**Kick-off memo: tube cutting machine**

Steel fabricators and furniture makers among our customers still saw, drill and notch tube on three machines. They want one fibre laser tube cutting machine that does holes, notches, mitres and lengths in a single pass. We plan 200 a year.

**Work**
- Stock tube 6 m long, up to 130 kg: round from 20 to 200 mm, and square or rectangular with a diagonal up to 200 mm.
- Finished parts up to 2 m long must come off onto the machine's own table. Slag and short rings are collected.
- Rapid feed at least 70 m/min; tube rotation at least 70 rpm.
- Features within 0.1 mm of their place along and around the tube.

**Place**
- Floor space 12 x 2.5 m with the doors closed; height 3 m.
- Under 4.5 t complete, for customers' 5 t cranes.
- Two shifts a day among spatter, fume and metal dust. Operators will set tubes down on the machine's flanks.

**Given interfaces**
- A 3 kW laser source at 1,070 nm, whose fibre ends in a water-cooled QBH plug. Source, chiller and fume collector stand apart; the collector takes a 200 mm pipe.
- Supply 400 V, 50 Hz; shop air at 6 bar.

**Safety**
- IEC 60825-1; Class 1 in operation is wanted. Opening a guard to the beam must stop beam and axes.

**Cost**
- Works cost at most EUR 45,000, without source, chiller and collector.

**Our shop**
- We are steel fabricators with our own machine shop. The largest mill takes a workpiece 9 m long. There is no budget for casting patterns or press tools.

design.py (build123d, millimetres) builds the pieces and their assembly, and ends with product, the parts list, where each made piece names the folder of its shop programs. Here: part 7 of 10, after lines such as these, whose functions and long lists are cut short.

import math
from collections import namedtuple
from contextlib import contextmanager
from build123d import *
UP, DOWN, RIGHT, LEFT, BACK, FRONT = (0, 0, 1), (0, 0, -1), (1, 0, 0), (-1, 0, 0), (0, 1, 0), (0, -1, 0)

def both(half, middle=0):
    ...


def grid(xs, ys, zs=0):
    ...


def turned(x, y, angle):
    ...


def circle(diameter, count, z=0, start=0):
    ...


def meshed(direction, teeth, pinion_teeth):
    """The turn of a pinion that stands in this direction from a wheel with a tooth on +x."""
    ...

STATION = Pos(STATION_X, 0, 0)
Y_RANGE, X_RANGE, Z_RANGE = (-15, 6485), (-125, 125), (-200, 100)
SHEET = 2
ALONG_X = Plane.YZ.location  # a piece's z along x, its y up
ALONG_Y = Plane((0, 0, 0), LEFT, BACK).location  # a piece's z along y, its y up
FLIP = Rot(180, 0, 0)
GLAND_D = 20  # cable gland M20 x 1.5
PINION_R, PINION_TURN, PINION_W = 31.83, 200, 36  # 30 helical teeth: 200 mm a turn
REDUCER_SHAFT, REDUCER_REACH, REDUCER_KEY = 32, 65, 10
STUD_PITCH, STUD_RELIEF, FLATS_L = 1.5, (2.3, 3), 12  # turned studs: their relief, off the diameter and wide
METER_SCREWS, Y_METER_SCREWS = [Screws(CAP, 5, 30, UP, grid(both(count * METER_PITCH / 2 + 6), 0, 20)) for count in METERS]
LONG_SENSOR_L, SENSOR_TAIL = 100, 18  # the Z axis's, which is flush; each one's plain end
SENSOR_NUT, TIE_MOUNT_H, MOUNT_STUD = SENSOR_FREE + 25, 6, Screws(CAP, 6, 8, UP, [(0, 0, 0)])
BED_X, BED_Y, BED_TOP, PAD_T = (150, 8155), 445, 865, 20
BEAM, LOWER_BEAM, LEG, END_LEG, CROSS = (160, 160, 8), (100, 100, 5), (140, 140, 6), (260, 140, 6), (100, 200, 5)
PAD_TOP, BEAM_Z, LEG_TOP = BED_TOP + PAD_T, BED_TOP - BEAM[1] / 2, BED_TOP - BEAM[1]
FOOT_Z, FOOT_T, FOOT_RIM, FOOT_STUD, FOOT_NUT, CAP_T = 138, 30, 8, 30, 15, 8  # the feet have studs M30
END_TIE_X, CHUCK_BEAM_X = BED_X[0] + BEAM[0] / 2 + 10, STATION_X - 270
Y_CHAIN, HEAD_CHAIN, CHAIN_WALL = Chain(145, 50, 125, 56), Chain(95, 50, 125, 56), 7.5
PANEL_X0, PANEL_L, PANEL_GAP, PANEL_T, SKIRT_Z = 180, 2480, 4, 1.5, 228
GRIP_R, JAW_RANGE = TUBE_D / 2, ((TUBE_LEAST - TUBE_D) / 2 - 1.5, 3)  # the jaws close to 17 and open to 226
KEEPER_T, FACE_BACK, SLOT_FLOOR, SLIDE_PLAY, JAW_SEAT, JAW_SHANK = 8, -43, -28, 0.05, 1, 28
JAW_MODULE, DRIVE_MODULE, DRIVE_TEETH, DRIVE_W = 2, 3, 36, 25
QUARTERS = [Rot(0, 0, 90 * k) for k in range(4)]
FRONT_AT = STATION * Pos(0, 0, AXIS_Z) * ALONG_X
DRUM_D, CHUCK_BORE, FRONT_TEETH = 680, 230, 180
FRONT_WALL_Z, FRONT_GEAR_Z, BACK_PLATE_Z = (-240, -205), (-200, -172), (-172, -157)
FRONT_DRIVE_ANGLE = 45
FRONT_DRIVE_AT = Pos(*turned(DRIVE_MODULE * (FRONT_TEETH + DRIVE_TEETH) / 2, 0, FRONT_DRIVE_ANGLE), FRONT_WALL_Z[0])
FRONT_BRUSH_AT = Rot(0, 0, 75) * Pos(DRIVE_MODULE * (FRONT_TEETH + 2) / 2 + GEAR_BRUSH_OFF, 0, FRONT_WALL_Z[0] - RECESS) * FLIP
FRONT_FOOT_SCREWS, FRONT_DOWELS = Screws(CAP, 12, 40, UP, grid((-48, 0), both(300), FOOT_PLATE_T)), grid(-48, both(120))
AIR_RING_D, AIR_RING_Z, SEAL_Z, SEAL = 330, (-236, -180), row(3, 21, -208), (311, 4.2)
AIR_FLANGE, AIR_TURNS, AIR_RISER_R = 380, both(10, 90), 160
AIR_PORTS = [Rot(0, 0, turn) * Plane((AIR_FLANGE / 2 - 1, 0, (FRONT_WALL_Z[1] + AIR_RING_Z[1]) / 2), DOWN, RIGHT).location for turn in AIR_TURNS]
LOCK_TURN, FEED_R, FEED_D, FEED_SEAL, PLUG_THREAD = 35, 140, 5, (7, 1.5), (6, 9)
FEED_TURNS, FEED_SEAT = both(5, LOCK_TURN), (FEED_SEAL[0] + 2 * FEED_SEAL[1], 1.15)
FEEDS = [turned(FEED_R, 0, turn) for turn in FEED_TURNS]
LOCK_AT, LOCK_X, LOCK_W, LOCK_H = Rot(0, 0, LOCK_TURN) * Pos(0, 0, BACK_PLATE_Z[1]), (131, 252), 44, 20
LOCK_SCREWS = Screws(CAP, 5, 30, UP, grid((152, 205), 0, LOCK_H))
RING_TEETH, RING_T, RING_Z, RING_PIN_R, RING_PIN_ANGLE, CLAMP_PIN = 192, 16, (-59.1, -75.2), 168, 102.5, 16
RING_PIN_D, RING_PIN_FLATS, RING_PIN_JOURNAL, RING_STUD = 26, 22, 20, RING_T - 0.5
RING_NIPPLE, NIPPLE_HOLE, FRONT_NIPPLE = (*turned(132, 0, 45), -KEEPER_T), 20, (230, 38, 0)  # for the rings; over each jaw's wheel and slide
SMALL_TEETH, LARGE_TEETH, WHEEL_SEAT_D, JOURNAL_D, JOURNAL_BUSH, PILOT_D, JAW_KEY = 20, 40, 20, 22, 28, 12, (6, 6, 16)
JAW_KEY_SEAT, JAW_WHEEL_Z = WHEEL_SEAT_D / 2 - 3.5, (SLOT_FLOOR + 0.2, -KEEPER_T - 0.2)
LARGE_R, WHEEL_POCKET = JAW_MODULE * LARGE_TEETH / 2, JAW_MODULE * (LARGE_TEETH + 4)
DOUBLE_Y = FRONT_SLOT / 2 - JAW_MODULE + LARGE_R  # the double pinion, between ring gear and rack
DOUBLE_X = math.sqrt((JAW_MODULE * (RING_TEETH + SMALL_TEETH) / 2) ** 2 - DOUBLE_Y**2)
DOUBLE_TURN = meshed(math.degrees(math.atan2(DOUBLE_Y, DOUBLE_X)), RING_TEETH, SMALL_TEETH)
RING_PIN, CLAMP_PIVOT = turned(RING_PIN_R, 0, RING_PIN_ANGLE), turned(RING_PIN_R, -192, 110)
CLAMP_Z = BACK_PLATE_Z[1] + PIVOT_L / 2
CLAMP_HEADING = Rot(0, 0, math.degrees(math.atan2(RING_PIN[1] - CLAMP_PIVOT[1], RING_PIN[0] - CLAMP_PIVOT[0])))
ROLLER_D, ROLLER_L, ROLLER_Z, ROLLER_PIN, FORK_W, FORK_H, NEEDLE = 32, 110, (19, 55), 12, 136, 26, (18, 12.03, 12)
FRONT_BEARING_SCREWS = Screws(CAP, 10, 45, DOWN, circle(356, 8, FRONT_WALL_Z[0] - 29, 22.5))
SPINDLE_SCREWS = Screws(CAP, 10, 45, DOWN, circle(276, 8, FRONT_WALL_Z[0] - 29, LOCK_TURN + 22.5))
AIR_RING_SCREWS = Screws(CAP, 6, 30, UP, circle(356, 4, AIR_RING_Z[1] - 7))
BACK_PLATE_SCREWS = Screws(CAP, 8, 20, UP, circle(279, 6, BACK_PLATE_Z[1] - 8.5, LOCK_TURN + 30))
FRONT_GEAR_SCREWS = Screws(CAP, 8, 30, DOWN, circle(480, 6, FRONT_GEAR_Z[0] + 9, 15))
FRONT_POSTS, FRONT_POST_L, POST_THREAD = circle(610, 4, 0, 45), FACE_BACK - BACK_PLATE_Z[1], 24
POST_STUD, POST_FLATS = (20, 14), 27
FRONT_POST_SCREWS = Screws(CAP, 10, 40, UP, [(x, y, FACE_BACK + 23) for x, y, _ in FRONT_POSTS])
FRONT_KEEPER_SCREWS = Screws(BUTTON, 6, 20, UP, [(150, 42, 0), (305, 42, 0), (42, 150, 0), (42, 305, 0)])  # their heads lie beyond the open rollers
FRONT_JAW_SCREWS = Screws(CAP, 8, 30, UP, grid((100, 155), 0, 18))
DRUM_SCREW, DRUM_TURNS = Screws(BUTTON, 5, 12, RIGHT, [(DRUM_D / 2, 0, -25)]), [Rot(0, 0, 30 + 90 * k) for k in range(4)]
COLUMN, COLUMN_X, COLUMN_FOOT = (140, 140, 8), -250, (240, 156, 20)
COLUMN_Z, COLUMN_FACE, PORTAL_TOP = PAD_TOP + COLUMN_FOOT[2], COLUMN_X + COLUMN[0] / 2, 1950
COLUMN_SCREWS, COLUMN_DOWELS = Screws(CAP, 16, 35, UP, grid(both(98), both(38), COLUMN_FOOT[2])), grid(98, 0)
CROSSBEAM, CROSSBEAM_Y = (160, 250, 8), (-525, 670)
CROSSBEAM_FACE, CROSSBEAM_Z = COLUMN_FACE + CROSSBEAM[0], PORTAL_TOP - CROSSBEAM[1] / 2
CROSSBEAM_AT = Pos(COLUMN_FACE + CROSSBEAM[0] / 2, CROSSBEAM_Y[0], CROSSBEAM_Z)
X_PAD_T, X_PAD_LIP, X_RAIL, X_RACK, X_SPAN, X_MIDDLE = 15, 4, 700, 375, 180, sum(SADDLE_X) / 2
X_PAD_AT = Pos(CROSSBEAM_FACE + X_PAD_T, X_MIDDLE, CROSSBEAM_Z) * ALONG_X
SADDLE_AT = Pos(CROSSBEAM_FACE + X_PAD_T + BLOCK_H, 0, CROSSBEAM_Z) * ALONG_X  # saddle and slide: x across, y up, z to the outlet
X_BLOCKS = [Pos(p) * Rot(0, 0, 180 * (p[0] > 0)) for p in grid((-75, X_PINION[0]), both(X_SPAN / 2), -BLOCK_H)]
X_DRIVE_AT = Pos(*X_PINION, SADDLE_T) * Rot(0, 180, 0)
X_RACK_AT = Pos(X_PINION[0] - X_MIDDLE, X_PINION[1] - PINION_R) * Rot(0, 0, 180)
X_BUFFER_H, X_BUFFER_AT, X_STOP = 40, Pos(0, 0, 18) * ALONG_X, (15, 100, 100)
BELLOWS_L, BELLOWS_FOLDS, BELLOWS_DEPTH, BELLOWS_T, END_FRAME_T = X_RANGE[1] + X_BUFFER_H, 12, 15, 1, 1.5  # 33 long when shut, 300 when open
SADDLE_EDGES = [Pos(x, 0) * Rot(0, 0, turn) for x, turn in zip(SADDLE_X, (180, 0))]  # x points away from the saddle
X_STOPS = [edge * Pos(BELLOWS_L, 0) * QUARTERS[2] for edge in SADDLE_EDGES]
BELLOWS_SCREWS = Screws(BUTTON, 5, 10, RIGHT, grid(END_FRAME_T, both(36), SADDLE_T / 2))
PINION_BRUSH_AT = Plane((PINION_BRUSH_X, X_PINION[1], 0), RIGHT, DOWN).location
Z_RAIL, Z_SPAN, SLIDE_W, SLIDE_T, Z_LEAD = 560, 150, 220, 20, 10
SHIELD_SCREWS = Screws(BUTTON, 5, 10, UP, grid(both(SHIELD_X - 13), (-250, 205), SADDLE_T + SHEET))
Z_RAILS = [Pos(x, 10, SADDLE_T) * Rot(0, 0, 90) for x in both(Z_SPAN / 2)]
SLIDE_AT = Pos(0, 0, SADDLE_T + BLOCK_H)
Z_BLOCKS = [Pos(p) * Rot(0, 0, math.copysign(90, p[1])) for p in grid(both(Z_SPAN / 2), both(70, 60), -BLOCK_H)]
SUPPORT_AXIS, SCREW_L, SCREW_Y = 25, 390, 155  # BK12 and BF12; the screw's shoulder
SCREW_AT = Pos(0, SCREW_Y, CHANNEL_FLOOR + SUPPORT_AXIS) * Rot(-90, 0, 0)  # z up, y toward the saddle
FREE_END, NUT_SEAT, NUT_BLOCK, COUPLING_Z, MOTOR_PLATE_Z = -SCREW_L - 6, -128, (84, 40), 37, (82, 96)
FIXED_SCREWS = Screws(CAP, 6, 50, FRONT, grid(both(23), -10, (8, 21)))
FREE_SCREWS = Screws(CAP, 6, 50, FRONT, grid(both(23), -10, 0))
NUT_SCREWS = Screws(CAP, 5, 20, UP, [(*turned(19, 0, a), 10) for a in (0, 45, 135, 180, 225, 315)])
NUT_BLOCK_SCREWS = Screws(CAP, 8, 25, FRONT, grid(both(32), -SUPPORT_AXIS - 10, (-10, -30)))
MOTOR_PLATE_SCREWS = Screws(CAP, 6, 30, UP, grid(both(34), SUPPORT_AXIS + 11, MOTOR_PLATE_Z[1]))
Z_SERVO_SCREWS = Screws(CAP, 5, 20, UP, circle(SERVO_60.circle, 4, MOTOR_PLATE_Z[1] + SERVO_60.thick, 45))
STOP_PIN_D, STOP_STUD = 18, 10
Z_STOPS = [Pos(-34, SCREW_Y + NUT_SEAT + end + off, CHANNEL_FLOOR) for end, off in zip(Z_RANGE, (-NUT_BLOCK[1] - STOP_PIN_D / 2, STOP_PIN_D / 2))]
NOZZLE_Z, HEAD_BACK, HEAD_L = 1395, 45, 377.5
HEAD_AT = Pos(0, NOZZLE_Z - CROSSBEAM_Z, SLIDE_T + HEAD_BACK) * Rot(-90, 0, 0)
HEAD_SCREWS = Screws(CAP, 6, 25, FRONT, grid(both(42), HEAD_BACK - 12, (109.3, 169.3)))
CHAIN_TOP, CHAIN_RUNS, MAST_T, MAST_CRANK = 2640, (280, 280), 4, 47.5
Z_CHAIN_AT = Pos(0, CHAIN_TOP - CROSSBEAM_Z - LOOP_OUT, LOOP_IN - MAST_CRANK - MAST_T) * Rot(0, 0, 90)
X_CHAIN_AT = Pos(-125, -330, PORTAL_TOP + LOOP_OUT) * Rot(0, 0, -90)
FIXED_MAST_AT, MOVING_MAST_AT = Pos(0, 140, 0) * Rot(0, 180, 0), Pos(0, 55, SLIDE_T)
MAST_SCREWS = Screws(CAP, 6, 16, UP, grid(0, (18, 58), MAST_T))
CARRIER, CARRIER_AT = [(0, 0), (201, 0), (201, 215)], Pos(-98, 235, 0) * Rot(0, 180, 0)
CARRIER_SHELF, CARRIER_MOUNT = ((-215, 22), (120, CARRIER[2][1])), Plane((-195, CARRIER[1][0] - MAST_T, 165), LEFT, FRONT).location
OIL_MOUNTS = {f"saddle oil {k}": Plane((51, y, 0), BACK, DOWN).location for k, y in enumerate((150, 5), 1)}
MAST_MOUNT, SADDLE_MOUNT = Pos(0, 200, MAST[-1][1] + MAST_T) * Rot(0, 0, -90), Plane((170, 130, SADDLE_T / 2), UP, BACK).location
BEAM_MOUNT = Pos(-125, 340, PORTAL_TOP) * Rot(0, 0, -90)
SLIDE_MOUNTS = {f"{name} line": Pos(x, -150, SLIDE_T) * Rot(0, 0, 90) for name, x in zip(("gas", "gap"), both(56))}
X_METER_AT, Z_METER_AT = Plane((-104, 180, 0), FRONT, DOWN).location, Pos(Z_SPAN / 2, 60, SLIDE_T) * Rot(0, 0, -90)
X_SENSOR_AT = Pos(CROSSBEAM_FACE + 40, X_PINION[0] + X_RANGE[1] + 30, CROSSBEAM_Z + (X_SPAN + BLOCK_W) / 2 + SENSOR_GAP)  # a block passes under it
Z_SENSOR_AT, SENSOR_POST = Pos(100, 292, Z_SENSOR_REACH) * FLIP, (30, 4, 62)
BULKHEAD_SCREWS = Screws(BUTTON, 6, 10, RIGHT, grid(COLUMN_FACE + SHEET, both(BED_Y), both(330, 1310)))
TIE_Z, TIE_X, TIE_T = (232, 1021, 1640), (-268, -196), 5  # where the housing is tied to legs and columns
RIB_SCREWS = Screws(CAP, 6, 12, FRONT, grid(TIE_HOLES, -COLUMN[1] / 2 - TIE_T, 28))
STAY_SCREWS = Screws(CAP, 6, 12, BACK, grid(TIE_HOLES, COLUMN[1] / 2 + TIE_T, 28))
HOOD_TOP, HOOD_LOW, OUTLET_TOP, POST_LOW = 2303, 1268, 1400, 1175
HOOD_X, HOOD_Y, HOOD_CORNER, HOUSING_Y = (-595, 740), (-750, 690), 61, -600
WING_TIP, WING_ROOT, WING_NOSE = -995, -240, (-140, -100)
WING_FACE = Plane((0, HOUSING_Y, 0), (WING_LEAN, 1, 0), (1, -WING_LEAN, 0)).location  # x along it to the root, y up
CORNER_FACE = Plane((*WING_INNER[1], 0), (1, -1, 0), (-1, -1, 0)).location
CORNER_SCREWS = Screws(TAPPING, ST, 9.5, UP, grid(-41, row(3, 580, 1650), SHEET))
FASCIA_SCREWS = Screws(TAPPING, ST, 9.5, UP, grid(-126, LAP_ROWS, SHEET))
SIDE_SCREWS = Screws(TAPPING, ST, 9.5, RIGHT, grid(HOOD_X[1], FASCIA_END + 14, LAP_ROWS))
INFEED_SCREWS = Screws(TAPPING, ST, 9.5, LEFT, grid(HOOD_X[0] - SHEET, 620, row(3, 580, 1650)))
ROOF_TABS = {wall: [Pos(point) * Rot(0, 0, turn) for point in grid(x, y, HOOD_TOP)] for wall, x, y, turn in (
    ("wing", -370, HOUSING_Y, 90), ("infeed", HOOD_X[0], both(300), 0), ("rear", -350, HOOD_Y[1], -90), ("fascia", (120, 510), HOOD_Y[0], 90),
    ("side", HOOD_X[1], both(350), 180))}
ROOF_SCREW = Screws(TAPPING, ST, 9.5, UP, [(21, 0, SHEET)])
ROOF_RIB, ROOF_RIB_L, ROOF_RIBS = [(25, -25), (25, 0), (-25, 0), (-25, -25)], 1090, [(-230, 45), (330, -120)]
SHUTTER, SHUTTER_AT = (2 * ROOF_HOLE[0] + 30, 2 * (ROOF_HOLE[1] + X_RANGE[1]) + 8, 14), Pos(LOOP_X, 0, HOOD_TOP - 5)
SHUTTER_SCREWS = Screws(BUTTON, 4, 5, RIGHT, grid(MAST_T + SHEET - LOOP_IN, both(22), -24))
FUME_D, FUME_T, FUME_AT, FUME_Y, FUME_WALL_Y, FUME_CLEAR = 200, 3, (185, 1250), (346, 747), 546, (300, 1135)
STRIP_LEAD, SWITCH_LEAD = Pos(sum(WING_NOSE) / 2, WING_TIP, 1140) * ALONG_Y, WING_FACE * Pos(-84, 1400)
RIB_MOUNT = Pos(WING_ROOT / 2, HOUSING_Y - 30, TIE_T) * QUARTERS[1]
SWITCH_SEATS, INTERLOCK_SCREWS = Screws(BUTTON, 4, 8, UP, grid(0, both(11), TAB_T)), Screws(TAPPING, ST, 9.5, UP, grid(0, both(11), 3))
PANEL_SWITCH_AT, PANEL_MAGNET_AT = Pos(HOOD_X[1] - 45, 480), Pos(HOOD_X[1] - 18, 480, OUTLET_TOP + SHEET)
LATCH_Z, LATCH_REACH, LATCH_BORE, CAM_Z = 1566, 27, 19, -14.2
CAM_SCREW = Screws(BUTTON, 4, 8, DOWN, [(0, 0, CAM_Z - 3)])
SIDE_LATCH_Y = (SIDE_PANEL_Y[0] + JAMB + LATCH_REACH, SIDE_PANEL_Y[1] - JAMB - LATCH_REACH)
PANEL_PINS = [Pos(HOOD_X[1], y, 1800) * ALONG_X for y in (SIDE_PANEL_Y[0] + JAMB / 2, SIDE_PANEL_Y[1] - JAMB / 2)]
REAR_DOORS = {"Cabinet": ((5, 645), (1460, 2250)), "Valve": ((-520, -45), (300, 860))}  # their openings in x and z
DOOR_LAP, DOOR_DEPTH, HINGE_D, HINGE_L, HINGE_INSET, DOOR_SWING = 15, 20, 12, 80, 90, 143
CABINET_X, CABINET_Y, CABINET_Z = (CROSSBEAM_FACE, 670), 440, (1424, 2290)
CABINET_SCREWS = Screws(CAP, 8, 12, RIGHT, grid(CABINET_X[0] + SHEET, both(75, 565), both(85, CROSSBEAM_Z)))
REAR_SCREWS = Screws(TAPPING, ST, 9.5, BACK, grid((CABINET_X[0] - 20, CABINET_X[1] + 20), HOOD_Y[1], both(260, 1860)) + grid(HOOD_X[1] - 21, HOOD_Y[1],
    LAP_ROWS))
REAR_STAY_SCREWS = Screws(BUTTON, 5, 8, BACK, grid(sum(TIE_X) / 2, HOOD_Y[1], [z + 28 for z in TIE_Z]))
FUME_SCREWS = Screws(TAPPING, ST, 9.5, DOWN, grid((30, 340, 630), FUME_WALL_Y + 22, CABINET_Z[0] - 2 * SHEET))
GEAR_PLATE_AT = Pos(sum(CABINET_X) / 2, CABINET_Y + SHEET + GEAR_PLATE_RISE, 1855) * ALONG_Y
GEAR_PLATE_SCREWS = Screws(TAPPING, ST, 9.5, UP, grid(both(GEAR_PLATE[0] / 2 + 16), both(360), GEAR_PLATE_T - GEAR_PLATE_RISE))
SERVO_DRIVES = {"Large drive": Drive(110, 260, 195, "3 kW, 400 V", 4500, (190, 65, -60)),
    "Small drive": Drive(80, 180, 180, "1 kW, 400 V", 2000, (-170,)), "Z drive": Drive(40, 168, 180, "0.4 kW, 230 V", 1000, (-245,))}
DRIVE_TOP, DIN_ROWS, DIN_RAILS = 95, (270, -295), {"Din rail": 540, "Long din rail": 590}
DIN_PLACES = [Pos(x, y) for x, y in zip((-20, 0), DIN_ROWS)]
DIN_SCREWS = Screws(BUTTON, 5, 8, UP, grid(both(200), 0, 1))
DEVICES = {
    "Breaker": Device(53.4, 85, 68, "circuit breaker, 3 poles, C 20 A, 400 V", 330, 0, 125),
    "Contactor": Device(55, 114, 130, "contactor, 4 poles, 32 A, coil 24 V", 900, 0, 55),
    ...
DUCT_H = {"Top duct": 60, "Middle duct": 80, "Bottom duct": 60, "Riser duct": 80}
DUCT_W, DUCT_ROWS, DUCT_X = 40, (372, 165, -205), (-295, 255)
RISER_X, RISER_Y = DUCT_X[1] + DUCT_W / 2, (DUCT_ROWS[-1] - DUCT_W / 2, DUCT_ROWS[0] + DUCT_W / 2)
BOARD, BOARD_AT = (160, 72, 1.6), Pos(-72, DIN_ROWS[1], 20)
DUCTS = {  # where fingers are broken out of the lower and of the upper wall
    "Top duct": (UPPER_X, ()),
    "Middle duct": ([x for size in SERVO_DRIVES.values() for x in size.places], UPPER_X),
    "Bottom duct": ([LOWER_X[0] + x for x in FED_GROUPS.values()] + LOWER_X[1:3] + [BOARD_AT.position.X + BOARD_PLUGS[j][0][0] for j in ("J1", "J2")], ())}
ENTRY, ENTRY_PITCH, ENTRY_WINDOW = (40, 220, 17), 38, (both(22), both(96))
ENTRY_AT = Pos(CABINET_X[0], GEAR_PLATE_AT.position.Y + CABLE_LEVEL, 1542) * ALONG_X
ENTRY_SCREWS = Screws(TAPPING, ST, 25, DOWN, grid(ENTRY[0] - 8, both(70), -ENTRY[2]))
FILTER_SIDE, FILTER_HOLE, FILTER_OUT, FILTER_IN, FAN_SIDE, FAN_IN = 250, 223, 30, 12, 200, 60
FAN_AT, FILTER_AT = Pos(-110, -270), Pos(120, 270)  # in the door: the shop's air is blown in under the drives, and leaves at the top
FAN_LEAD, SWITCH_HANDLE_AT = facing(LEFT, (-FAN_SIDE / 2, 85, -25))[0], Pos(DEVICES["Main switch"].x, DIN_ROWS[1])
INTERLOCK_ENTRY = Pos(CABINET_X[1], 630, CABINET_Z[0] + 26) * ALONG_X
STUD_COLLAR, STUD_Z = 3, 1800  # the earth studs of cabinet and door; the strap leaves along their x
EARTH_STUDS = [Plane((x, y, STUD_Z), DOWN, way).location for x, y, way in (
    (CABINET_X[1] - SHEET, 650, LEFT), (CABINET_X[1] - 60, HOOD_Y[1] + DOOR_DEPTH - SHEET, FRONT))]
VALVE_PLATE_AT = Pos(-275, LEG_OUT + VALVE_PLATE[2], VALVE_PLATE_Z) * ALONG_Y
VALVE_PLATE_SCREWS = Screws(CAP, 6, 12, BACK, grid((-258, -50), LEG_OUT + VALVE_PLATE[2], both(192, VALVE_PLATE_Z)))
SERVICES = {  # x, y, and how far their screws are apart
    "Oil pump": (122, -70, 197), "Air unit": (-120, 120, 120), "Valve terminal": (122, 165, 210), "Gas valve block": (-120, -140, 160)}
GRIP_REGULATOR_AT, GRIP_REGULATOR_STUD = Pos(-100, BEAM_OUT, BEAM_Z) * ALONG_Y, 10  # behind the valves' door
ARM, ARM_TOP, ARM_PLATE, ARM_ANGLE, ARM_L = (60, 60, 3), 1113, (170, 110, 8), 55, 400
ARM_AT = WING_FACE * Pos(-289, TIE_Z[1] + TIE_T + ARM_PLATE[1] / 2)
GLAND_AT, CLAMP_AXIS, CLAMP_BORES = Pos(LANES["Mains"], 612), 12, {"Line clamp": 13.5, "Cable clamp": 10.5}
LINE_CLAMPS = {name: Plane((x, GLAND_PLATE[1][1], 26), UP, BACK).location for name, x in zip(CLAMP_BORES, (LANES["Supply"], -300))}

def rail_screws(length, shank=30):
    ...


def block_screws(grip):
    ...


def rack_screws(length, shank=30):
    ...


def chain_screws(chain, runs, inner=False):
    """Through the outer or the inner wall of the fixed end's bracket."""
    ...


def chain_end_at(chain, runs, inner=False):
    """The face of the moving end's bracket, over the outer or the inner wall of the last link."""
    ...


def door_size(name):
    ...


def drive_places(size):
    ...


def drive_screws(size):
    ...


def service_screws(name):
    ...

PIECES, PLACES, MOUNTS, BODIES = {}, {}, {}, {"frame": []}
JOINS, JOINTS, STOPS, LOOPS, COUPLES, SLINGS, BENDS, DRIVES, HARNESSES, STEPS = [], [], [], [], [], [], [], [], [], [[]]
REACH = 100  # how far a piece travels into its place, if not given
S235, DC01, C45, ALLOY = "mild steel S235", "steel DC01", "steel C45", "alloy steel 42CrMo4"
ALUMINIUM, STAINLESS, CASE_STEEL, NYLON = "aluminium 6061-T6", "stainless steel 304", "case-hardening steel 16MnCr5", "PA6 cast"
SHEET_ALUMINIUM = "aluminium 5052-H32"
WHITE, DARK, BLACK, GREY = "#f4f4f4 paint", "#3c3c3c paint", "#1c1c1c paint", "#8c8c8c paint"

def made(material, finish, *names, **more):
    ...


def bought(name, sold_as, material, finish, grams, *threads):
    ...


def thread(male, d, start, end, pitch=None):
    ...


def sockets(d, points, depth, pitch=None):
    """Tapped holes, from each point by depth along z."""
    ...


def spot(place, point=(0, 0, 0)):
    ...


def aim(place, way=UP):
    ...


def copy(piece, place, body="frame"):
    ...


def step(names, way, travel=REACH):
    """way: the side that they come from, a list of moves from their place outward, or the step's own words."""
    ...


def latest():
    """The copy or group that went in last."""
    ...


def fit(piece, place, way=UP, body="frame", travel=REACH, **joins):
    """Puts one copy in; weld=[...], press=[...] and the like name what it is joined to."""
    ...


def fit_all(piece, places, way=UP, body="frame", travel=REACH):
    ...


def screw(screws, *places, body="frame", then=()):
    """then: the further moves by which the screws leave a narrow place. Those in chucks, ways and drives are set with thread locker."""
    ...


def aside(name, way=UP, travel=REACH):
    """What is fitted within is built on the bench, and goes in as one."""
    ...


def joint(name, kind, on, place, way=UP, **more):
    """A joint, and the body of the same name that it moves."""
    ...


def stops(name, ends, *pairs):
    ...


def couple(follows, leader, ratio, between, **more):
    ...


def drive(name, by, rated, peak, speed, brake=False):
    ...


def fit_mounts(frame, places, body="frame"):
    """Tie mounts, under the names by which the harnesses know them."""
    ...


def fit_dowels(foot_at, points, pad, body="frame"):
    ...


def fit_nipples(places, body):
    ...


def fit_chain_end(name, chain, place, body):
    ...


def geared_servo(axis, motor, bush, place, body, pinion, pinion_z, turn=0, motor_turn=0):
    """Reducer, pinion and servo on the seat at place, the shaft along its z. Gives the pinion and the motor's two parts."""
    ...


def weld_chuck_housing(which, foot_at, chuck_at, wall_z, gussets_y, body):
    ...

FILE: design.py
def fit_front_chuck():
    made(S235, BLACK, "Front foot", "Front housing")
    made(C45, "steel", "Front faceplate")
    made(C45, "steel", "Front post", threads=[thread(True, POST_STUD[0], (0, 0, 0), (0, 0, -POST_STUD[1]), STUD_PITCH)])
    made(C45, "steel", "Back plate", threads=[thread(False, POST_STUD[0], *grid(x, y, BACK_PLATE_Z), STUD_PITCH) for x, y, _ in FRONT_POSTS])
    made(C45, "zinc steel", "Front keeper")
    made(ALLOY, "blackened steel", "Short pinion", "Long pinion", "Jaw wheel", "Front slide")
    made(ALLOY, "steel", "Front spindle", "Front gear", "Pivot pin", "Low jaw", "High jaw")
    made(ALLOY, "steel", "Ring gear", threads=sockets(CLAMP_PIN, circle(2 * RING_PIN_R, 2, 0, RING_PIN_ANGLE), RING_T, STUD_PITCH))
    ring_pins = ("Long ring pin", "Short ring pin")
    for name, z in zip(ring_pins, RING_Z):
        made(ALLOY, "steel", name, threads=[thread(True, CLAMP_PIN, (0, 0, z), (0, 0, z + RING_STUD), STUD_PITCH)])
    made(CASE_STEEL, "steel", "Jaw roller")
    made(ALUMINIUM, "aluminium", "Air ring")
    made(DC01, DARK, "Chuck drum")
    bearing = "crossed roller bearing with bolt holes, 250 x 380 x 40"
    cylinder = "compact air cylinder 63 x 50 with rear pivot, rod eye and push-in tees, 1870 N at 6 bar"
    bought("Front bearing outer", bearing, "steel", "steel", 9800)
    bought("Front bearing inner", bearing, "steel", "steel", 8400)
    bought("Clamp cylinder", cylinder, "aluminium", "aluminium", 1050)
    bought("Clamp piston", cylinder, "steel", "chrome", 330)
    bought("Rotary seal", "rotary shaft seal 300 x 311 x 4.2: PTFE glide ring on an O-ring, 2 m/s at 10 bar", "rubber NBR and PTFE", "black rubber", 30)
    bought("Air plug", "screw plug M6 x 6 with thread sealant", "steel", "steel", 1, thread(True, PLUG_THREAD[0], (0, 0, 0), (0, 0, -6)))
    bought("Lock valve", "double pilot check valve with face seals, pilot ratio 3:1, four push-in outlets 6, 10 bar", "aluminium", "blue paint", 290)
    PIECES["Feed seal"] = {"bought": f"ORING {FEED_SEAL[0]}x{FEED_SEAL[1]}", "material": "rubber NBR"}
    bought("Pinion bush", "sintered bronze bush 22 x 28 x 15", "sintered bronze", "bronze", 24)
    bought("Jaw key", "parallel key DIN 6885 A 6 x 6 x 16", C45, "steel", 4)
    bought("Needle bearing", "drawn cup needle bearing HK1212", "steel", "steel", 9)
    bought("Roller pin", f"hardened and ground dowel pin {ROLLER_PIN} h6 x {FORK_W}", "steel", "steel", 121)
    at, spindle, foot_at = FRONT_AT, "W1 axis", Pos(CHUCK_BEAM_X, 0, PAD_TOP)
    pairs, quarters = ["front grip A", "front grip B"], [FRONT_AT * q for q in QUARTERS]
    joint(spindle, "hinge", "frame", at * Pos(0, 0, FRONT_WALL_Z[0]))
    with aside("front chuck"):
        weld_chuck_housing("Front", foot_at, at, FRONT_WALL_Z, both(230), "frame")
        pinion, motor = geared_servo("W1", "Large servo", "Front eccentric", at * FRONT_DRIVE_AT, "frame", "Drive pinion", FRONT_GEAR_Z[0] - FRONT_WALL_Z[0],
            meshed(FRONT_DRIVE_ANGLE, FRONT_TEETH, DRIVE_TEETH), 180)
        seat = at * Pos(0, 0, FRONT_WALL_Z[0])
        step([copy("Front bearing outer", seat), copy("Front bearing inner", seat, spindle)], LEFT)
        screw(FRONT_BEARING_SCREWS, at)
        with aside("air ring", RIGHT):
            fit("Air ring", at, RIGHT)
            for turn, port in zip(AIR_TURNS, AIR_PORTS):
                fit("Air plug", at * Pos(*turned(AIR_RISER_R, 0, turn), AIR_RING_Z[1]), RIGHT)
                fit("Air elbow", at * port, aim(at * port))
        screw(AIR_RING_SCREWS, at)
        for z in SEAL_Z:
            fit("Rotary seal", at * Pos(0, 0, z), RIGHT)
        fit("Front spindle", at, RIGHT, spindle)
        screw(SPINDLE_SCREWS, at, body=spindle)
        with aside("back plate", RIGHT):
            fit("Back plate", at, RIGHT, spindle)
            fit_all("Feed seal", [at * Pos(x, y, BACK_PLATE_Z[0] + FEED_SEAT[1] / 2) for x, y in FEEDS], LEFT, spindle)
            gear = fit("Front gear", at, LEFT, spindle)
            screw(FRONT_GEAR_SCREWS, at, body=spindle)
            fit_all("Front post", [at * Pos(x, y, BACK_PLATE_Z[1]) for x, y, _ in FRONT_POSTS], RIGHT, spindle)
        screw(BACK_PLATE_SCREWS, at, body=spindle)
        fit("Oil brush", at * FRONT_BRUSH_AT, LEFT)
        fit("Lock valve", at * LOCK_AT, RIGHT, spindle)
        screw(LOCK_SCREWS, at * LOCK_AT, body=spindle)
        cylinders, rings = [], {}
        for k, quarter in enumerate(quarters):
            barrel, rod = f"clamp cylinder {k + 1}", f"clamp rod {k + 1}"
            pivot, eye = (quarter * Pos(*point, CLAMP_Z) * CLAMP_HEADING for point in (CLAMP_PIVOT, RING_PIN))
            cylinders.append(step([copy("Clamp cylinder", pivot, barrel), copy("Clamp piston", eye, rod)], RIGHT))
            fit("Pivot pin", quarter * Pos(*CLAMP_PIVOT, BACK_PLATE_Z[1]), RIGHT, spindle)
            joint(barrel, "hinge", spindle, pivot)
            joint(rod, "slide", barrel, eye, RIGHT)
            LOOPS.append({"between": [rod, pairs[k % 2]], "at": spot(eye), "axis": RIGHT})
        pipe_front_chuck()
        for pair in (1, 0):
            with aside(f"ring gear {pair + 1}", RIGHT):
                rings[pair] = fit("Ring gear", quarters[pair] * Pos(0, 0, RING_Z[pair]), RIGHT, pairs[pair])
                fit_all(ring_pins[pair], [quarter * Pos(*RING_PIN) for quarter in quarters[pair::2]], LEFT, pairs[pair])
            swing = [-math.degrees(v / LARGE_R) * SMALL_TEETH / RING_TEETH for v in JAW_RANGE[::-1]]
            joint(pairs[pair], "hinge", spindle, at * Pos(0, 0, RING_Z[pair]), range=swing)
            drive(pairs[pair], cylinders[pair], 620, 830, 20)  # at 6 and 8 bar, by this cylinder and the one opposite
        with aside("front faceplate", RIGHT):
            face = fit("Front faceplate", at, RIGHT, spindle)
            for k, quarter in enumerate(quarters):
                double, place = f"double pinion {k + 1}", quarter * Pos(DOUBLE_X, DOUBLE_Y) * Rot(0, 0, DOUBLE_TURN)
                fit("Pinion bush", place * Pos(0, 0, FACE_BACK), LEFT, spindle, press=[face])
                shaft = fit(("Short pinion", "Long pinion")[k % 2], place, LEFT, double)
                key_way = [[6 * v for v in aim(place, RIGHT)], (60, 0, 0)]
                fit("Jaw key", place * Pos(JAW_KEY_SEAT, 0, (SLOT_FLOOR - KEEPER_T) / 2), key_way, double)
                fit("Jaw wheel", place, RIGHT, double, press=[shaft])
                joint(double, "hinge", spindle, place * Pos(0, 0, FACE_BACK))
                couple(double, pairs[k % 2], -RING_TEETH / SMALL_TEETH, [shaft, rings[k % 2]])
        screw(FRONT_POST_SCREWS, at, body=spindle)
        for k, quarter in enumerate(quarters, 1):  # the pinions may enter at any tooth: the slides are timed in the open, against a plug gauge
            jaw, place = f"front jaw {k}", quarter * Pos(GRIP_R, 0, 0)
            joint(jaw, "slide", spindle, place, RIGHT)
            couple(jaw, f"double pinion {k}", math.radians(LARGE_R), [fit("Front slide", place, RIGHT, jaw), f"Jaw wheel-{k}"])
        for k, pair in enumerate(pairs, 1):
            stops(pair, swing, *[(f"Front slide-{k}", face)] * 2)
        fit_nipples([at * Pos(RING_NIPPLE)], spindle)
        fit_all("Front keeper", quarters, RIGHT, spindle)
        screw(FRONT_KEEPER_SCREWS, *quarters, body=spindle)
        fit_nipples([quarter * Pos(FRONT_NIPPLE) for quarter in quarters], spindle)
        fit("Chuck drum", at, RIGHT, spindle)
        screw(DRUM_SCREW, *[at * turn for turn in DRUM_TURNS], body=spindle)
        for k, quarter in enumerate(quarters):
            jaw, roll, place = f"front jaw {k + 1}", f"jaw roller {k + 1}", quarter * Pos(GRIP_R, 0, 0)
            axis = place * Pos(ROLLER_D / 2, 0, ROLLER_Z[k % 2]) * ALONG_Y
            with aside(f"roller jaw {k + 1}", RIGHT):
                roller = fit("Jaw roller", axis, RIGHT, roll)
                for end in (axis, axis * FLIP):
                    fit("Needle bearing", end * Pos(0, 0, ROLLER_L / 2 - NEEDLE[2]), aim(end), roll, press=[roller])
                fork = fit(("Low jaw", "High jaw")[k % 2], place, LEFT, jaw)
                fit("Roller pin", axis * Pos(0, 0, -FORK_W / 2), aim(axis), jaw, press=[fork])
            screw(FRONT_JAW_SCREWS, place, body=jaw)
            joint(roll, "hinge", jaw, axis)
    fit_dowels(foot_at, FRONT_DOWELS, "Chuck pad-1")
    screw(FRONT_FOOT_SCREWS, foot_at, then=[(-450, 0, 0), (0, 0, 700)])
    couple("W1 pinion", spindle, -FRONT_TEETH / DRIVE_TEETH, [pinion, gear])
    drive(spindle, motor, 340, 1020, 480)  # 14.3 and 43 N m x 25 x 0.95; 2000 rpm

def fit_portal():
    made(S235, BLACK, "Column foot", "Column", "Column cap", "Crossbeam", "Crossbeam cap", "Cross pad", "Sensor post", "Chain mast", "Chain carrier")
    made(S235, BLACK, "Cross stop")
    made(STAINLESS, "stainless steel", "Way shield")
    made(SHEET_ALUMINIUM, BLACK, "Roof shutter")
    made(ALUMINIUM, "aluminium", "Saddle", "Head slide", "Nut housing", "Motor plate")
    made(DC01, DARK, "Bulkhead")
    servo, spindle = "AC servo motor 60 flange, 230 V, 0.4 kW, 3000 rpm, brake", f"ball screw and nut 16 x 10, thread {SCREW_L} long, 10.8 kN"
    bought("Z servo case", servo, "aluminium and steel", "black paint", 1357)
    bought("Z servo shaft", servo, C45, "steel", 203)
    bought("Ball screw", spindle, "steel", "steel", 620, thread(True, 12, (0, 0, 22), (0, 0, 36), 1))
    bought("Ball nut", spindle, "steel", "steel", 241)
    fixed, free = "fixed screw support BK12 with lock nut", "free screw support BF12 with bearing"
    bought("Fixed support", fixed, "steel", "blackened steel", 361)
    bought("Fixed support ring", fixed, "steel", "steel", 39, thread(False, 12, (0, 0, 22), (0, 0, 34), 1))
    bought("Free support", free, "steel", "blackened steel", 258)
    bought("Free support bearing", free, "steel", "steel", 20)
    bought("Coupling", "bellows coupling with clamp hubs, 10 N m, 40 x 44, bores 10 and 14", "aluminium", "aluminium", 94)
    bought("Way bellows", f"way cover bellows of flameproof cloth, with end frames, stroke {2 * X_RANGE[1]}", "fabric", "black plastic", 480)
    bought("Pinion brush", "angled felt oil brush 10, stud M6, push-in 4", "brass", "brass", 55, thread(True, 6, (0, 0, 0), (0, 0, -8)))
    bought("Stop pin", "polyurethane stop 18 x 25 on a steel stud M10", "steel", "black rubber", 32, thread(True, STOP_STUD, (0, 0, 0), (0, 0, -16)))
    bought("Cutting head", "fibre laser cutting head 3 kW, autofocus, QBH, water cooled, capacitive sensor", "aluminium", "aluminium", 3900,
        thread(False, 11, (0, 0, 10), (0, 0, 16), 0.75))
    bought("Nozzle", "copper cutting nozzle 28 x 15, M11, bore 1.5", "copper", "copper", 28, thread(True, 11, (0, 0, 10), (0, 0, 15), 0.75))
    bought("Fibre plug", "water-cooled QBH plug of the laser source's delivery fibre, push-in 6", STAINLESS, "stainless steel", 380)
    for axis in "XZ":
        bought(f"{axis} chain", f"closed drag chain 35 x 75 inside, R 125, for the {axis} axis", "pa6 glass filled", "#4a4a4a plastic", 1800)
    feet = [STATION * Pos(COLUMN_X, y, PAD_TOP) for y in both(BED_Y)]
    pad, saddle_at = STATION * X_PAD_AT, STATION * SADDLE_AT
    slide_at, screw_at = saddle_at * SLIDE_AT, saddle_at * SCREW_AT
    with aside("portal"):
        columns = [fit("Column", place * Pos(0, 0, COLUMN_FOOT[2]), weld=[foot]) for place, foot in zip(feet, fit_all("Column foot", feet))]
        beam = fit("Crossbeam", STATION * CROSSBEAM_AT, RIGHT, weld=columns)
        for column, y, end, way in zip(columns, both(BED_Y), (CROSSBEAM_Y[0] - CAP_T, CROSSBEAM_Y[1]), (FRONT, BACK)):
            fit("Column cap", STATION * Pos(COLUMN_X, y, PORTAL_TOP), weld=[column])
            fit("Crossbeam cap", STATION * Pos(CROSSBEAM_AT.position.X, end, CROSSBEAM_Z) * ALONG_Y, way, weld=[beam])
        fit("Cross pad", pad, RIGHT, weld=[beam])
        for place in X_STOPS:
            fit("Cross stop", saddle_at * place, RIGHT, weld=[beam])
        fit("Sensor post", STATION * X_SENSOR_AT * Pos(0, 0, SENSOR_NUT), weld=[beam])
    for k, place in enumerate(feet, 1):
        fit_dowels(place, COLUMN_DOWELS, f"Column pad-{k}")
    screw(COLUMN_SCREWS, *feet)
    fit("Bulkhead", STATION, RIGHT)
    screw(BULKHEAD_SCREWS, STATION)
    buffers = [fit("Long buffer", saddle_at * place * X_BUFFER_AT, aim(saddle_at * place, RIGHT)) for place in X_STOPS]
    rails = [pad * Pos(0, y) for y in both(X_SPAN / 2)]
    fit_all("X rail", rails, RIGHT)
    screw(rail_screws(X_RAIL, 25), *rails)
    fit_all("Rail block", [saddle_at * p for p in X_BLOCKS], BACK, "X axis", X_RAIL)
    rack = fit("X rack", pad * X_RACK_AT, RIGHT)
    screw(rack_screws(X_RACK, 25), pad * X_RACK_AT)
    with aside("saddle", RIGHT):
        saddle = fit("Saddle", saddle_at, RIGHT, "X axis")
        pinion, motor = geared_servo("X", "Small servo", "Feed eccentric", saddle_at * X_DRIVE_AT, "X axis", "X pinion", REDUCER_REACH - PINION_W)
        fit("Oil distributor", saddle_at * X_METER_AT, LEFT, "X axis")
        screw(METER_SCREWS, saddle_at * X_METER_AT, body="X axis")
        fit("Pinion brush", saddle_at * PINION_BRUSH_AT, LEFT, "X axis")
        fit_mounts(saddle_at, OIL_MOUNTS, "X axis")
    screw(block_screws(11), *[saddle_at * p for p in X_BLOCKS], body="X axis")
    for edge, stop in zip(SADDLE_EDGES, X_STOPS):
        bellows = fit("Way bellows", saddle_at * edge * Pos(BELLOWS_L / 2, 0), RIGHT, "X axis")
        for place, body in ((stop, "frame"), (edge, "X axis")):
            screw(BELLOWS_SCREWS, saddle_at * place, body=body, then=[(2 * REACH, 0, 0)])
        SLINGS.append([bellows, "frame", "X axis"])
    joint("X axis", "slide", "frame", saddle_at, RIGHT, range=X_RANGE)
    stops("X axis", X_RANGE, *[(saddle, buffer) for buffer in buffers])
    couple("X pinion", "X axis", 360 / PINION_TURN, [pinion, rack], unit=True)
    drive("X axis", motor, 820, 2160, 1000)  # 5.4 and 14.2 N m x 5 x 0.97 on the pinion's radius; 1500 rpm

    rails = [saddle_at * place for place in Z_RAILS]
    fit_all("Z rail", rails, RIGHT, "X axis")
    screw(rail_screws(Z_RAIL), *rails, body="X axis")
    fit("Way shield", saddle_at, RIGHT, "X axis")
    screw(SHIELD_SCREWS, saddle_at, body="X axis")
    fit_all("Rail block", [slide_at * p for p in Z_BLOCKS], UP, "Z axis", Z_RAIL)
    pins = fit_all("Stop pin", [saddle_at * p for p in Z_STOPS], RIGHT, "X axis")
    nut_at, free_at = screw_at * Pos(0, 0, NUT_SEAT), screw_at * Pos(0, 0, FREE_END)
    with aside("ball screw", RIGHT):
        shaft, nut = step([copy("Ball screw", screw_at, "Z screw"), copy("Ball nut", nut_at, "Z axis")], UP)
        housing = fit("Nut housing", nut_at, DOWN, "Z axis")
        screw(NUT_SCREWS, nut_at, body="Z axis")
        step([copy("Fixed support", screw_at, "X axis"), copy("Fixed support ring", screw_at, "Z screw")], UP)
        bearing = step([copy("Free support", free_at, "X axis"), copy("Free support bearing", free_at * Pos(0, 0, -2), "Z screw")], DOWN)[1]
        JOINS.append([bearing, shaft, "press"])
        coupling = fit("Coupling", screw_at * Pos(0, 0, COUPLING_Z), UP, "Z screw", clamp=[shaft])
    screw(FIXED_SCREWS, screw_at, body="X axis")
    screw(FREE_SCREWS, free_at, body="X axis")
    fit("Motor plate", screw_at, UP, "X axis")
    screw(MOTOR_PLATE_SCREWS, screw_at, body="X axis")
    motor_at = screw_at * Pos(0, 0, MOTOR_PLATE_Z[1]) * FLIP * Rot(0, 0, -90)
    motor = step([copy("Z servo case", motor_at, "X axis"), copy("Z servo shaft", motor_at, "Z screw")], UP)
    JOINS.append([coupling, motor[1], "clamp"])
    screw(Z_SERVO_SCREWS, screw_at, body="X axis")
    fit("Head slide", slide_at, RIGHT, "Z axis")
    screw(block_screws(11), *[slide_at * p for p in Z_BLOCKS], body="Z axis")
    screw(NUT_BLOCK_SCREWS, nut_at, body="Z axis")
    fit("Oil distributor", slide_at * Z_METER_AT, RIGHT, "Z axis")
    screw(METER_SCREWS, slide_at * Z_METER_AT, body="Z axis")
    fit("Cutting head", slide_at * HEAD_AT, RIGHT, "Z axis")
    screw(HEAD_SCREWS, slide_at * HEAD_AT, body="Z axis")
    fit("Nozzle", slide_at * HEAD_AT, DOWN, "Z axis")
    fit("Fibre plug", slide_at * HEAD_AT * Pos(0, 0, HEAD_L), UP, "Z axis", 50, snap=["Cutting head-1"])  # the socket's sprung ring is turned to lock it
    joint("Z axis", "slide", "X axis", slide_at, BACK, range=Z_RANGE)
    joint("Z screw", "hinge", "X axis", screw_at)
    stops("Z axis", Z_RANGE, *[(housing, pin) for pin in pins])
    couple("Z screw", "Z axis", -360 / Z_LEAD, [shaft, nut], unit=True)
    drive("Z axis", motor, 715, 2140, 500, brake=True)  # 1.27 and 3.8 N m x 2 pi x 0.9 over the lead; 3000 rpm

    for place, body in ((saddle_at * FIXED_MAST_AT, "X axis"), (slide_at * MOVING_MAST_AT, "Z axis")):
        fit("Chain mast", place, UP, body)
        screw(MAST_SCREWS, place, body=body)
    fit_chain_end("Chain end", HEAD_CHAIN, saddle_at * Z_CHAIN_AT * chain_end_at(HEAD_CHAIN, CHAIN_RUNS, True), "Z axis")
    fit("X chain", STATION * X_CHAIN_AT)
    screw(chain_screws(HEAD_CHAIN, CHAIN_RUNS), STATION * X_CHAIN_AT)
    with aside("chain carrier"):
        fit("Chain carrier", saddle_at * CARRIER_AT, UP, "X axis")
        fit_chain_end("Chain end", HEAD_CHAIN, STATION * X_CHAIN_AT * chain_end_at(HEAD_CHAIN, CHAIN_RUNS), "X axis")
    screw(MAST_SCREWS, saddle_at * CARRIER_AT, body="X axis")
    fit("Limit sensor", STATION * X_SENSOR_AT, travel=40)
    fit("Long limit sensor", saddle_at * Z_SENSOR_AT, LEFT, "X axis", LONG_SENSOR_L)
    fit_mounts(STATION, {"beam": BEAM_MOUNT})
    fit_mounts(saddle_at, {"carrier": CARRIER_AT * CARRIER_MOUNT, "saddle": SADDLE_MOUNT}, "X axis")
    fit_mounts(slide_at, {"mast": MOVING_MAST_AT * MAST_MOUNT, **SLIDE_MOUNTS}, "Z axis")
    with aside("head loop", UP, 250):  # its lines are drawn in and tied on the bench
        fit("Z chain", saddle_at * Z_CHAIN_AT, UP, "X axis")
        fit("Roof shutter", STATION * SHUTTER_AT, DOWN, "X axis", 200)
    screw(SHUTTER_SCREWS, STATION * SHUTTER_AT, body="X axis")
    screw(chain_screws(HEAD_CHAIN, CHAIN_RUNS, True), saddle_at * Z_CHAIN_AT, body="X axis")


def fit_earth_stud(place, sheet, body="frame"):
    fit("Earth stud", place, aim(place), body, 20, weld=[sheet])
    fit("Earth nut", place * Pos(0, 0, STUD_COLLAR + 1), aim(place), body, 20)  # on the strap's ring


def fit_cabinet():
    made(DC01, WHITE, "Cabinet", "Cabinet top", "Cabinet floor")
    made("galvanised steel DX51D", "zinc steel", "Mounting plate")
    made(S235, "zinc steel", "Valve plate")
    made(DC01, DARK, "Fume wall")
    made(S235, GREY, "Fume pipe", "Fume mouth")
    for name, length in DIN_RAILS.items():
        bought(name, f"DIN rail 35 x 7.5, {length} long", "steel", "zinc steel", round(0.35 * length))
    bought("Oil pump", "timed lubrication pump, 2 L tank, three line outlets and a metered one, 230 V 25 W, 15 bar", "plastic and steel", "grey plastic", 2600)
    bought("Air unit", "air service unit G1/2: lockable dump valve, filter, regulator, lubricator, pressure switch 24 V", "aluminium", "grey paint", 1900,
        thread(False, 20.96, (-77, 45, 50), (-61, 45, 50), 1.814))
    bought("Grip regulator", "block of two air regulators with backflow, separate inlets, gauges and one pressure switch 24 V, 0.5 to 8.5 bar, push-in 6, stud M10",
        "aluminium", "black plastic", 500, thread(True, GRIP_REGULATOR_STUD, (0, 0, 0), (0, 0, -BEAM[2])))
    bought("Valve terminal", "field bus valve terminal, seven bistable 5/2 valves, seven M8 inputs, seven M12 IO-Link ports on three power feeds, 24 V",
        "aluminium", "aluminium", 3100)
    bought("Entry half", "half of a split cable entry frame with five grommets", "PA6", "black plastic", 150)
    bought("Board carrier", "DIN rail carrier for a board 160 x 72", "PA6", "green plastic", 110)
    for name, (start, end) in {**dict.fromkeys(DUCTS, DUCT_X), "Riser duct": RISER_Y}.items():
        bought(name, f"self-adhesive slotted wiring duct {DUCT_W} x {DUCT_H[name]} with lid, {end - start} long", "PVC", "grey plastic",
            round(0.5 * (end - start)))
    made("FR4", "green plastic", "Interface board")
    bought("Gas valve block", "cutting gas block: two solenoid valves and a proportional valve, 24 V 20 W, 25 bar", "brass", "brass", 2400)
    bought("Earth stud", "earthing weld stud M6 with collar", S235, "copper", 6, thread(True, 6, (0, 0, STUD_COLLAR), (0, 0, STUD_COLLAR + 10)))
    PIECES["Earth nut"] = {"bought": "ISO4032 M6"}
    bought("Panel switch", "coded magnetic safety switch, 2 NC, 24 V, holes 5.5", "PA6", "red plastic", 40)
    plate = STATION * GEAR_PLATE_AT
    with aside("cabinet", BACK):
        box = fit("Cabinet", STATION)
        fit("Cabinet top", STATION * Pos(0, 0, CABINET_Z[1]), weld=[box])
        fit("Cabinet floor", STATION * Pos(0, 0, CABINET_Z[0] - SHEET), DOWN, weld=[box])
        fit_earth_stud(STATION * EARTH_STUDS[0], box)
    screw(CABINET_SCREWS, STATION)
    earth = latest()
    fit("Entry half", STATION * ENTRY_AT * Pos(0, 0, -ENTRY[2]) * Rot(0, 180, 0), LEFT, travel=30)
    screw(ENTRY_SCREWS, STATION * ENTRY_AT * QUARTERS[2])
    with aside("switchgear", BACK):
        panel = fit("Mounting plate", plate)
        places = [plate * place for place in DIN_PLACES]
        rails = [fit(name, place, BACK) for name, place in zip(DIN_RAILS, places)]
        screw(DIN_SCREWS, *places)
        for name, size in DEVICES.items():
            bought(name, f"{size.sold_as}, for DIN rail", "PA6", "light grey plastic", size.grams)
            fit(name, plate * Pos(size.x, DIN_ROWS[size.rail]), BACK, snap=[rails[size.rail]])
        carrier = fit("Board carrier", plate * Pos(BOARD_AT.position.X, DIN_ROWS[1]), BACK, snap=rails[1:])
        fit("Interface board", plate * BOARD_AT, BACK, snap=[carrier])
        for name, y in zip(DUCTS, DUCT_ROWS):
            fit(name, plate * Pos(0, y), BACK, glue=[panel])
        fit("Riser duct", plate * Pos(RISER_X, 0) * QUARTERS[1], BACK, glue=[panel])
        for name, size in reversed(SERVO_DRIVES.items()):
            bought(name, f"field bus servo drive with safe torque off, {size.rating}", "aluminium and plastic", "dark grey plastic", size.grams)
            places = [plate * place for place in drive_places(size)]
            fit_all(name, places, BACK)
            screw(drive_screws(size), *places)
    screw(GEAR_PLATE_SCREWS, plate)
    wire_cabinet(earth)
    switch_at = STATION * Pos(0, 0, CABINET_Z[0]) * PANEL_SWITCH_AT
    fit("Panel switch", switch_at)
    screw(INTERLOCK_SCREWS, switch_at)
    fit("Grommet", STATION * INTERLOCK_ENTRY, RIGHT, travel=30, snap=[box])
    wire_interlock()
    with aside("fume wall", BACK):
        wall, mouth = fit("Fume wall", STATION), STATION * Pos(FUME_AT[0], FUME_Y[0], FUME_AT[1]) * ALONG_Y
        pipe = fit("Fume pipe", mouth, BACK, weld=[wall])
        fit("Fume mouth", mouth * FLIP, FRONT, weld=[pipe])
    screw(FUME_SCREWS, STATION)
    fit("Grip regulator", STATION * GRIP_REGULATOR_AT, BACK)  # it is screwed in while it has room to turn
    fit("Valve plate", STATION * VALVE_PLATE_AT, BACK)
    screw(VALVE_PLATE_SCREWS, STATION)
    for name, (x, y, _) in SERVICES.items():
        fit(name, STATION * VALVE_PLATE_AT * Pos(x, y), BACK)
        screw(service_screws(name), STATION * VALVE_PLATE_AT * Pos(x, y))


def fit_latch(name, door, place, turn, cam):
    tongue = place * Rot(0, 0, turn)
    parts = step([copy("Latch body", place, door), copy("Latch spindle", tongue, name)], aim(place))
    fit("Latch nut", place * Pos(0, 0, -SHEET - 5), aim(place, DOWN), door, 25)
    fit(cam, tongue, aim(place, DOWN), name, 25)
    screw(CAM_SCREW, tongue, body=name)
    joint(name, "hinge", door, place, range=[0, 90], holds_by=parts)


def fit_cable_ladder():
    at = STATION * Pos(0, 0, TIE_Z[0])
    bought("Mains gland", "cable gland M20 x 1.5 for cables of 10 to 14", "PA6", "grey plastic", 11, thread(True, GLAND_D, (0, 0, 0), (0, 0, 9)))
    with aside("cable ladder", BACK):
        stays = fit_all("Wall stay", [STATION * Pos(0, 0, z) for z in TIE_Z[1:]], BACK)
        fit("Gland plate", at, DOWN, weld=[fit("Cable ladder", STATION, LEFT, weld=stays)])
        fit("Mains gland", at * GLAND_AT, DOWN)
        for name, place in LINE_CLAMPS.items():
            bought(name, f"hinged cable clamp {CLAMP_BORES[name]} with rubber liner, stud M6", "steel", "zinc steel", 16, thread(True, 6, (0, 0, 0), (0, 0, -8)))
            fit(name, at * place, BACK)
    screw(STAY_SCREWS, *[STATION * Pos(0, BED_Y, z) for z in TIE_Z])


def fit_hood():
    made(DC01, WHITE, "Wing outer", "Wing inner", "Infeed wall", "Rear wall", "Hood side", "Side panel", "Panel jamb")
    made(DC01, WHITE, "Roof", "Roof rib", "Cabinet door", "Valve door")
    made(S235, WHITE, "Wing rib", "Wall stay", "Gland plate", "Cable ladder", "Arm backing")
    made(DC01, DARK, "Hood fascia")
    made(SHEET_ALUMINIUM, "aluminium", "Hood trim")
    bought("Light strip", "LED strip in a self-adhesive diffuser 40 x 14, 24 V 20 W", "PC", "#9cc7c4 plastic", 700)
    latch, hinge = "quarter-turn panel latch with detent and flush plate", "weld-on bullet hinge 12 x 80"
    bought("Latch body", latch, "zinc", "chrome", 90, thread(True, LATCH_BORE, (0, 0, 0), (0, 0, -14), 1))
    bought("Latch spindle", latch, "zinc", "chrome", 18, *sockets(4, [(0, 0, CAM_Z - 2.8)], 6.5))
    bought("Latch nut", "latch nut M19 x 1", "steel", "zinc steel", 8, thread(False, LATCH_BORE, (0, 0, 0), (0, 0, 5), 1))
    bought("Short cam", "latch cam 45 long, grip 4", "steel", "zinc steel", 24)
    bought("Deep cam", "latch cam 45 long, grip 22", "steel", "zinc steel", 24)
    bought("Pilot pin", "self-clinching pilot pin 6 x 16", "steel", "zinc steel", 4)
    bought("Hinge pin", hinge, S235, WHITE, 42)
    bought("Hinge socket", hinge, S235, WHITE, 28)
    bought("Grommet", "tapered push-in rubber grommet for a 16 mm hole, 2 mm panel", "rubber", "black rubber", 1.4)
    with aside("wing", FRONT):
        outer = fit("Wing outer", STATION)
        ribs = [fit("Wing rib", STATION * Pos(0, 0, z), LEFT, weld=[outer]) for z in TIE_Z]
        fit_mounts(STATION * Pos(0, 0, TIE_Z[1]), {"wing rib": RIB_MOUNT})
        fit("Arm backing", STATION * ARM_AT * Pos(0, 0, -SHEET - ARM_PLATE[2]), aim(WING_FACE, DOWN), weld=[ribs[1]])
        fit("Wing inner", STATION, LEFT, weld=[outer, *ribs])
        fit("Light strip", STATION * Pos(sum(WING_NOSE) / 2, WING_TIP, SKIRT_Z), FRONT, glue=[outer])
        fit("Grommet", STATION * SWITCH_LEAD, aim(WING_FACE), travel=30, snap=[outer])
    screw(RIB_SCREWS, *[STATION * Pos(0, -BED_Y, z) for z in TIE_Z], then=[(-120, 0, 0), (0, 0, HOOD_TOP)])
    fit_cable_ladder()
    with aside("fascia", RIGHT):
        fascia = fit("Hood fascia", STATION)
        fit("Hood trim", STATION, FRONT, glue=[fascia])  # acrylic foam tape
    screw(FASCIA_SCREWS, STATION * WING_FACE)
    fit_window()


def close_hood():
    bought("Switch handle", "padlockable door handle for the main switch, 22 mm", "PA6", "red plastic", 70, thread(True, 22, (0, 0, 0), (0, 0, -16), 1.5))
    bought("Filter fan", f"snap-in filter fan {FILTER_HOLE} x {FILTER_HOLE}, 24 V 20 W, 230 m3/h", "ABS", "light grey plastic", 1700)
    bought("Outlet filter", f"snap-in filter {FILTER_HOLE} x {FILTER_HOLE}", "ABS", "light grey plastic", 600)
    fit("Entry half", STATION * ENTRY_AT, [(0, 15, 0), (-40, 0, 0), (0, 150, 0)])
    screw(ENTRY_SCREWS, STATION * ENTRY_AT)
    fit("Infeed wall", STATION)
    screw(CORNER_SCREWS, STATION * CORNER_FACE)
    with aside("hood side", RIGHT):
        side = fit("Hood side", STATION)
        fit("Panel jamb", STATION, LEFT, weld=[side])
    screw(SIDE_SCREWS, STATION)
    fit_side_panel()
    with aside("rear wall", BACK):
        wall = fit("Rear wall", STATION)
        for name, (xs, zs) in REAR_DOORS.items():
            (width, height), body = door_size(name), f"{name.lower()} door"
            face = STATION * Pos(sum(xs) / 2, HOOD_Y[1] + DOOR_DEPTH, sum(zs) / 2) * ALONG_Y
            door = fit(f"{name} door", face, BACK, body)
            for y in both(height / 2 - HINGE_INSET):
                knuckle = face * Pos(-(width + HINGE_D) / 2, y, HINGE_D / 2 - DOOR_DEPTH) * Rot(-90, 0, 0)
                halves = step([copy("Hinge pin", knuckle), copy("Hinge socket", knuckle, body)], BACK)
                JOINS.extend([half, other, "weld"] for half, other in zip(halves, (wall, door)))
            joint(body, "hinge", "frame", knuckle, DOWN, range=[0, DOOR_SWING], after={f"{body} latch": 90}, holds_by="hand", lifts_off=True)
            fit_latch(f"{body} latch", body, face * Pos(width / 2 - DOOR_LAP - LATCH_REACH, 0), 0, "Deep cam")
            if name == "Cabinet":
                fit("Filter fan", face * FAN_AT, BACK, body, snap=[door])
                fit("Outlet filter", face * FILTER_AT, BACK, body, snap=[door])
                fit("Switch handle", face * SWITCH_HANDLE_AT, BACK, body)
                fit("Stop button nut", face * SWITCH_HANDLE_AT * Pos(0, 0, -SHEET - 6), FRONT, body)
                fit_earth_stud(STATION * EARTH_STUDS[1], door, body)
    screw(REAR_SCREWS, STATION)
    screw(REAR_STAY_SCREWS, STATION)
    screw(INFEED_SCREWS, STATION)
    bond_door()
    wire_fan()
    with aside("roof", UP, CHAIN_TOP - HOOD_TOP + REACH):
        roof = fit("Roof", STATION * Pos(0, 0, HOOD_TOP))
        for x, y in ROOF_RIBS:
            fit("Roof rib", STATION * Pos(x, y, HOOD_TOP), DOWN, weld=[roof])
    screw(ROOF_SCREW, *[STATION * place for place in sum(ROOF_TABS.values(), [])])


def fit_side_panel():
    bought("Panel magnet", "coded magnet on a spacer, for a safety switch", "PA6", "red plastic", 40)
    body, latches = "side panel", ["front panel latch", "rear panel latch"]
    joint(body, "slide", "frame", STATION * PANEL_PINS[0], range=[0, 120], after={name: 90 for name in latches}, comes_out=True)
    with aside(body, RIGHT):
        panel = fit("Side panel", STATION, RIGHT, body)
        for place in PANEL_PINS:
            fit("Pilot pin", STATION * place, RIGHT, body, press=[panel])  # clinched
        fit("Panel magnet", STATION * PANEL_MAGNET_AT, LEFT, body)
        screw(INTERLOCK_SCREWS, STATION * PANEL_MAGNET_AT, body=body, then=[(0, 0, 30), (-100, 0, 0)])
    for name, y, turn in zip(latches, SIDE_LATCH_Y, (180, 0)):
        fit_latch(name, body, STATION * Pos(HOOD_X[1], y, LATCH_Z) * ALONG_X, turn, "Short cam")
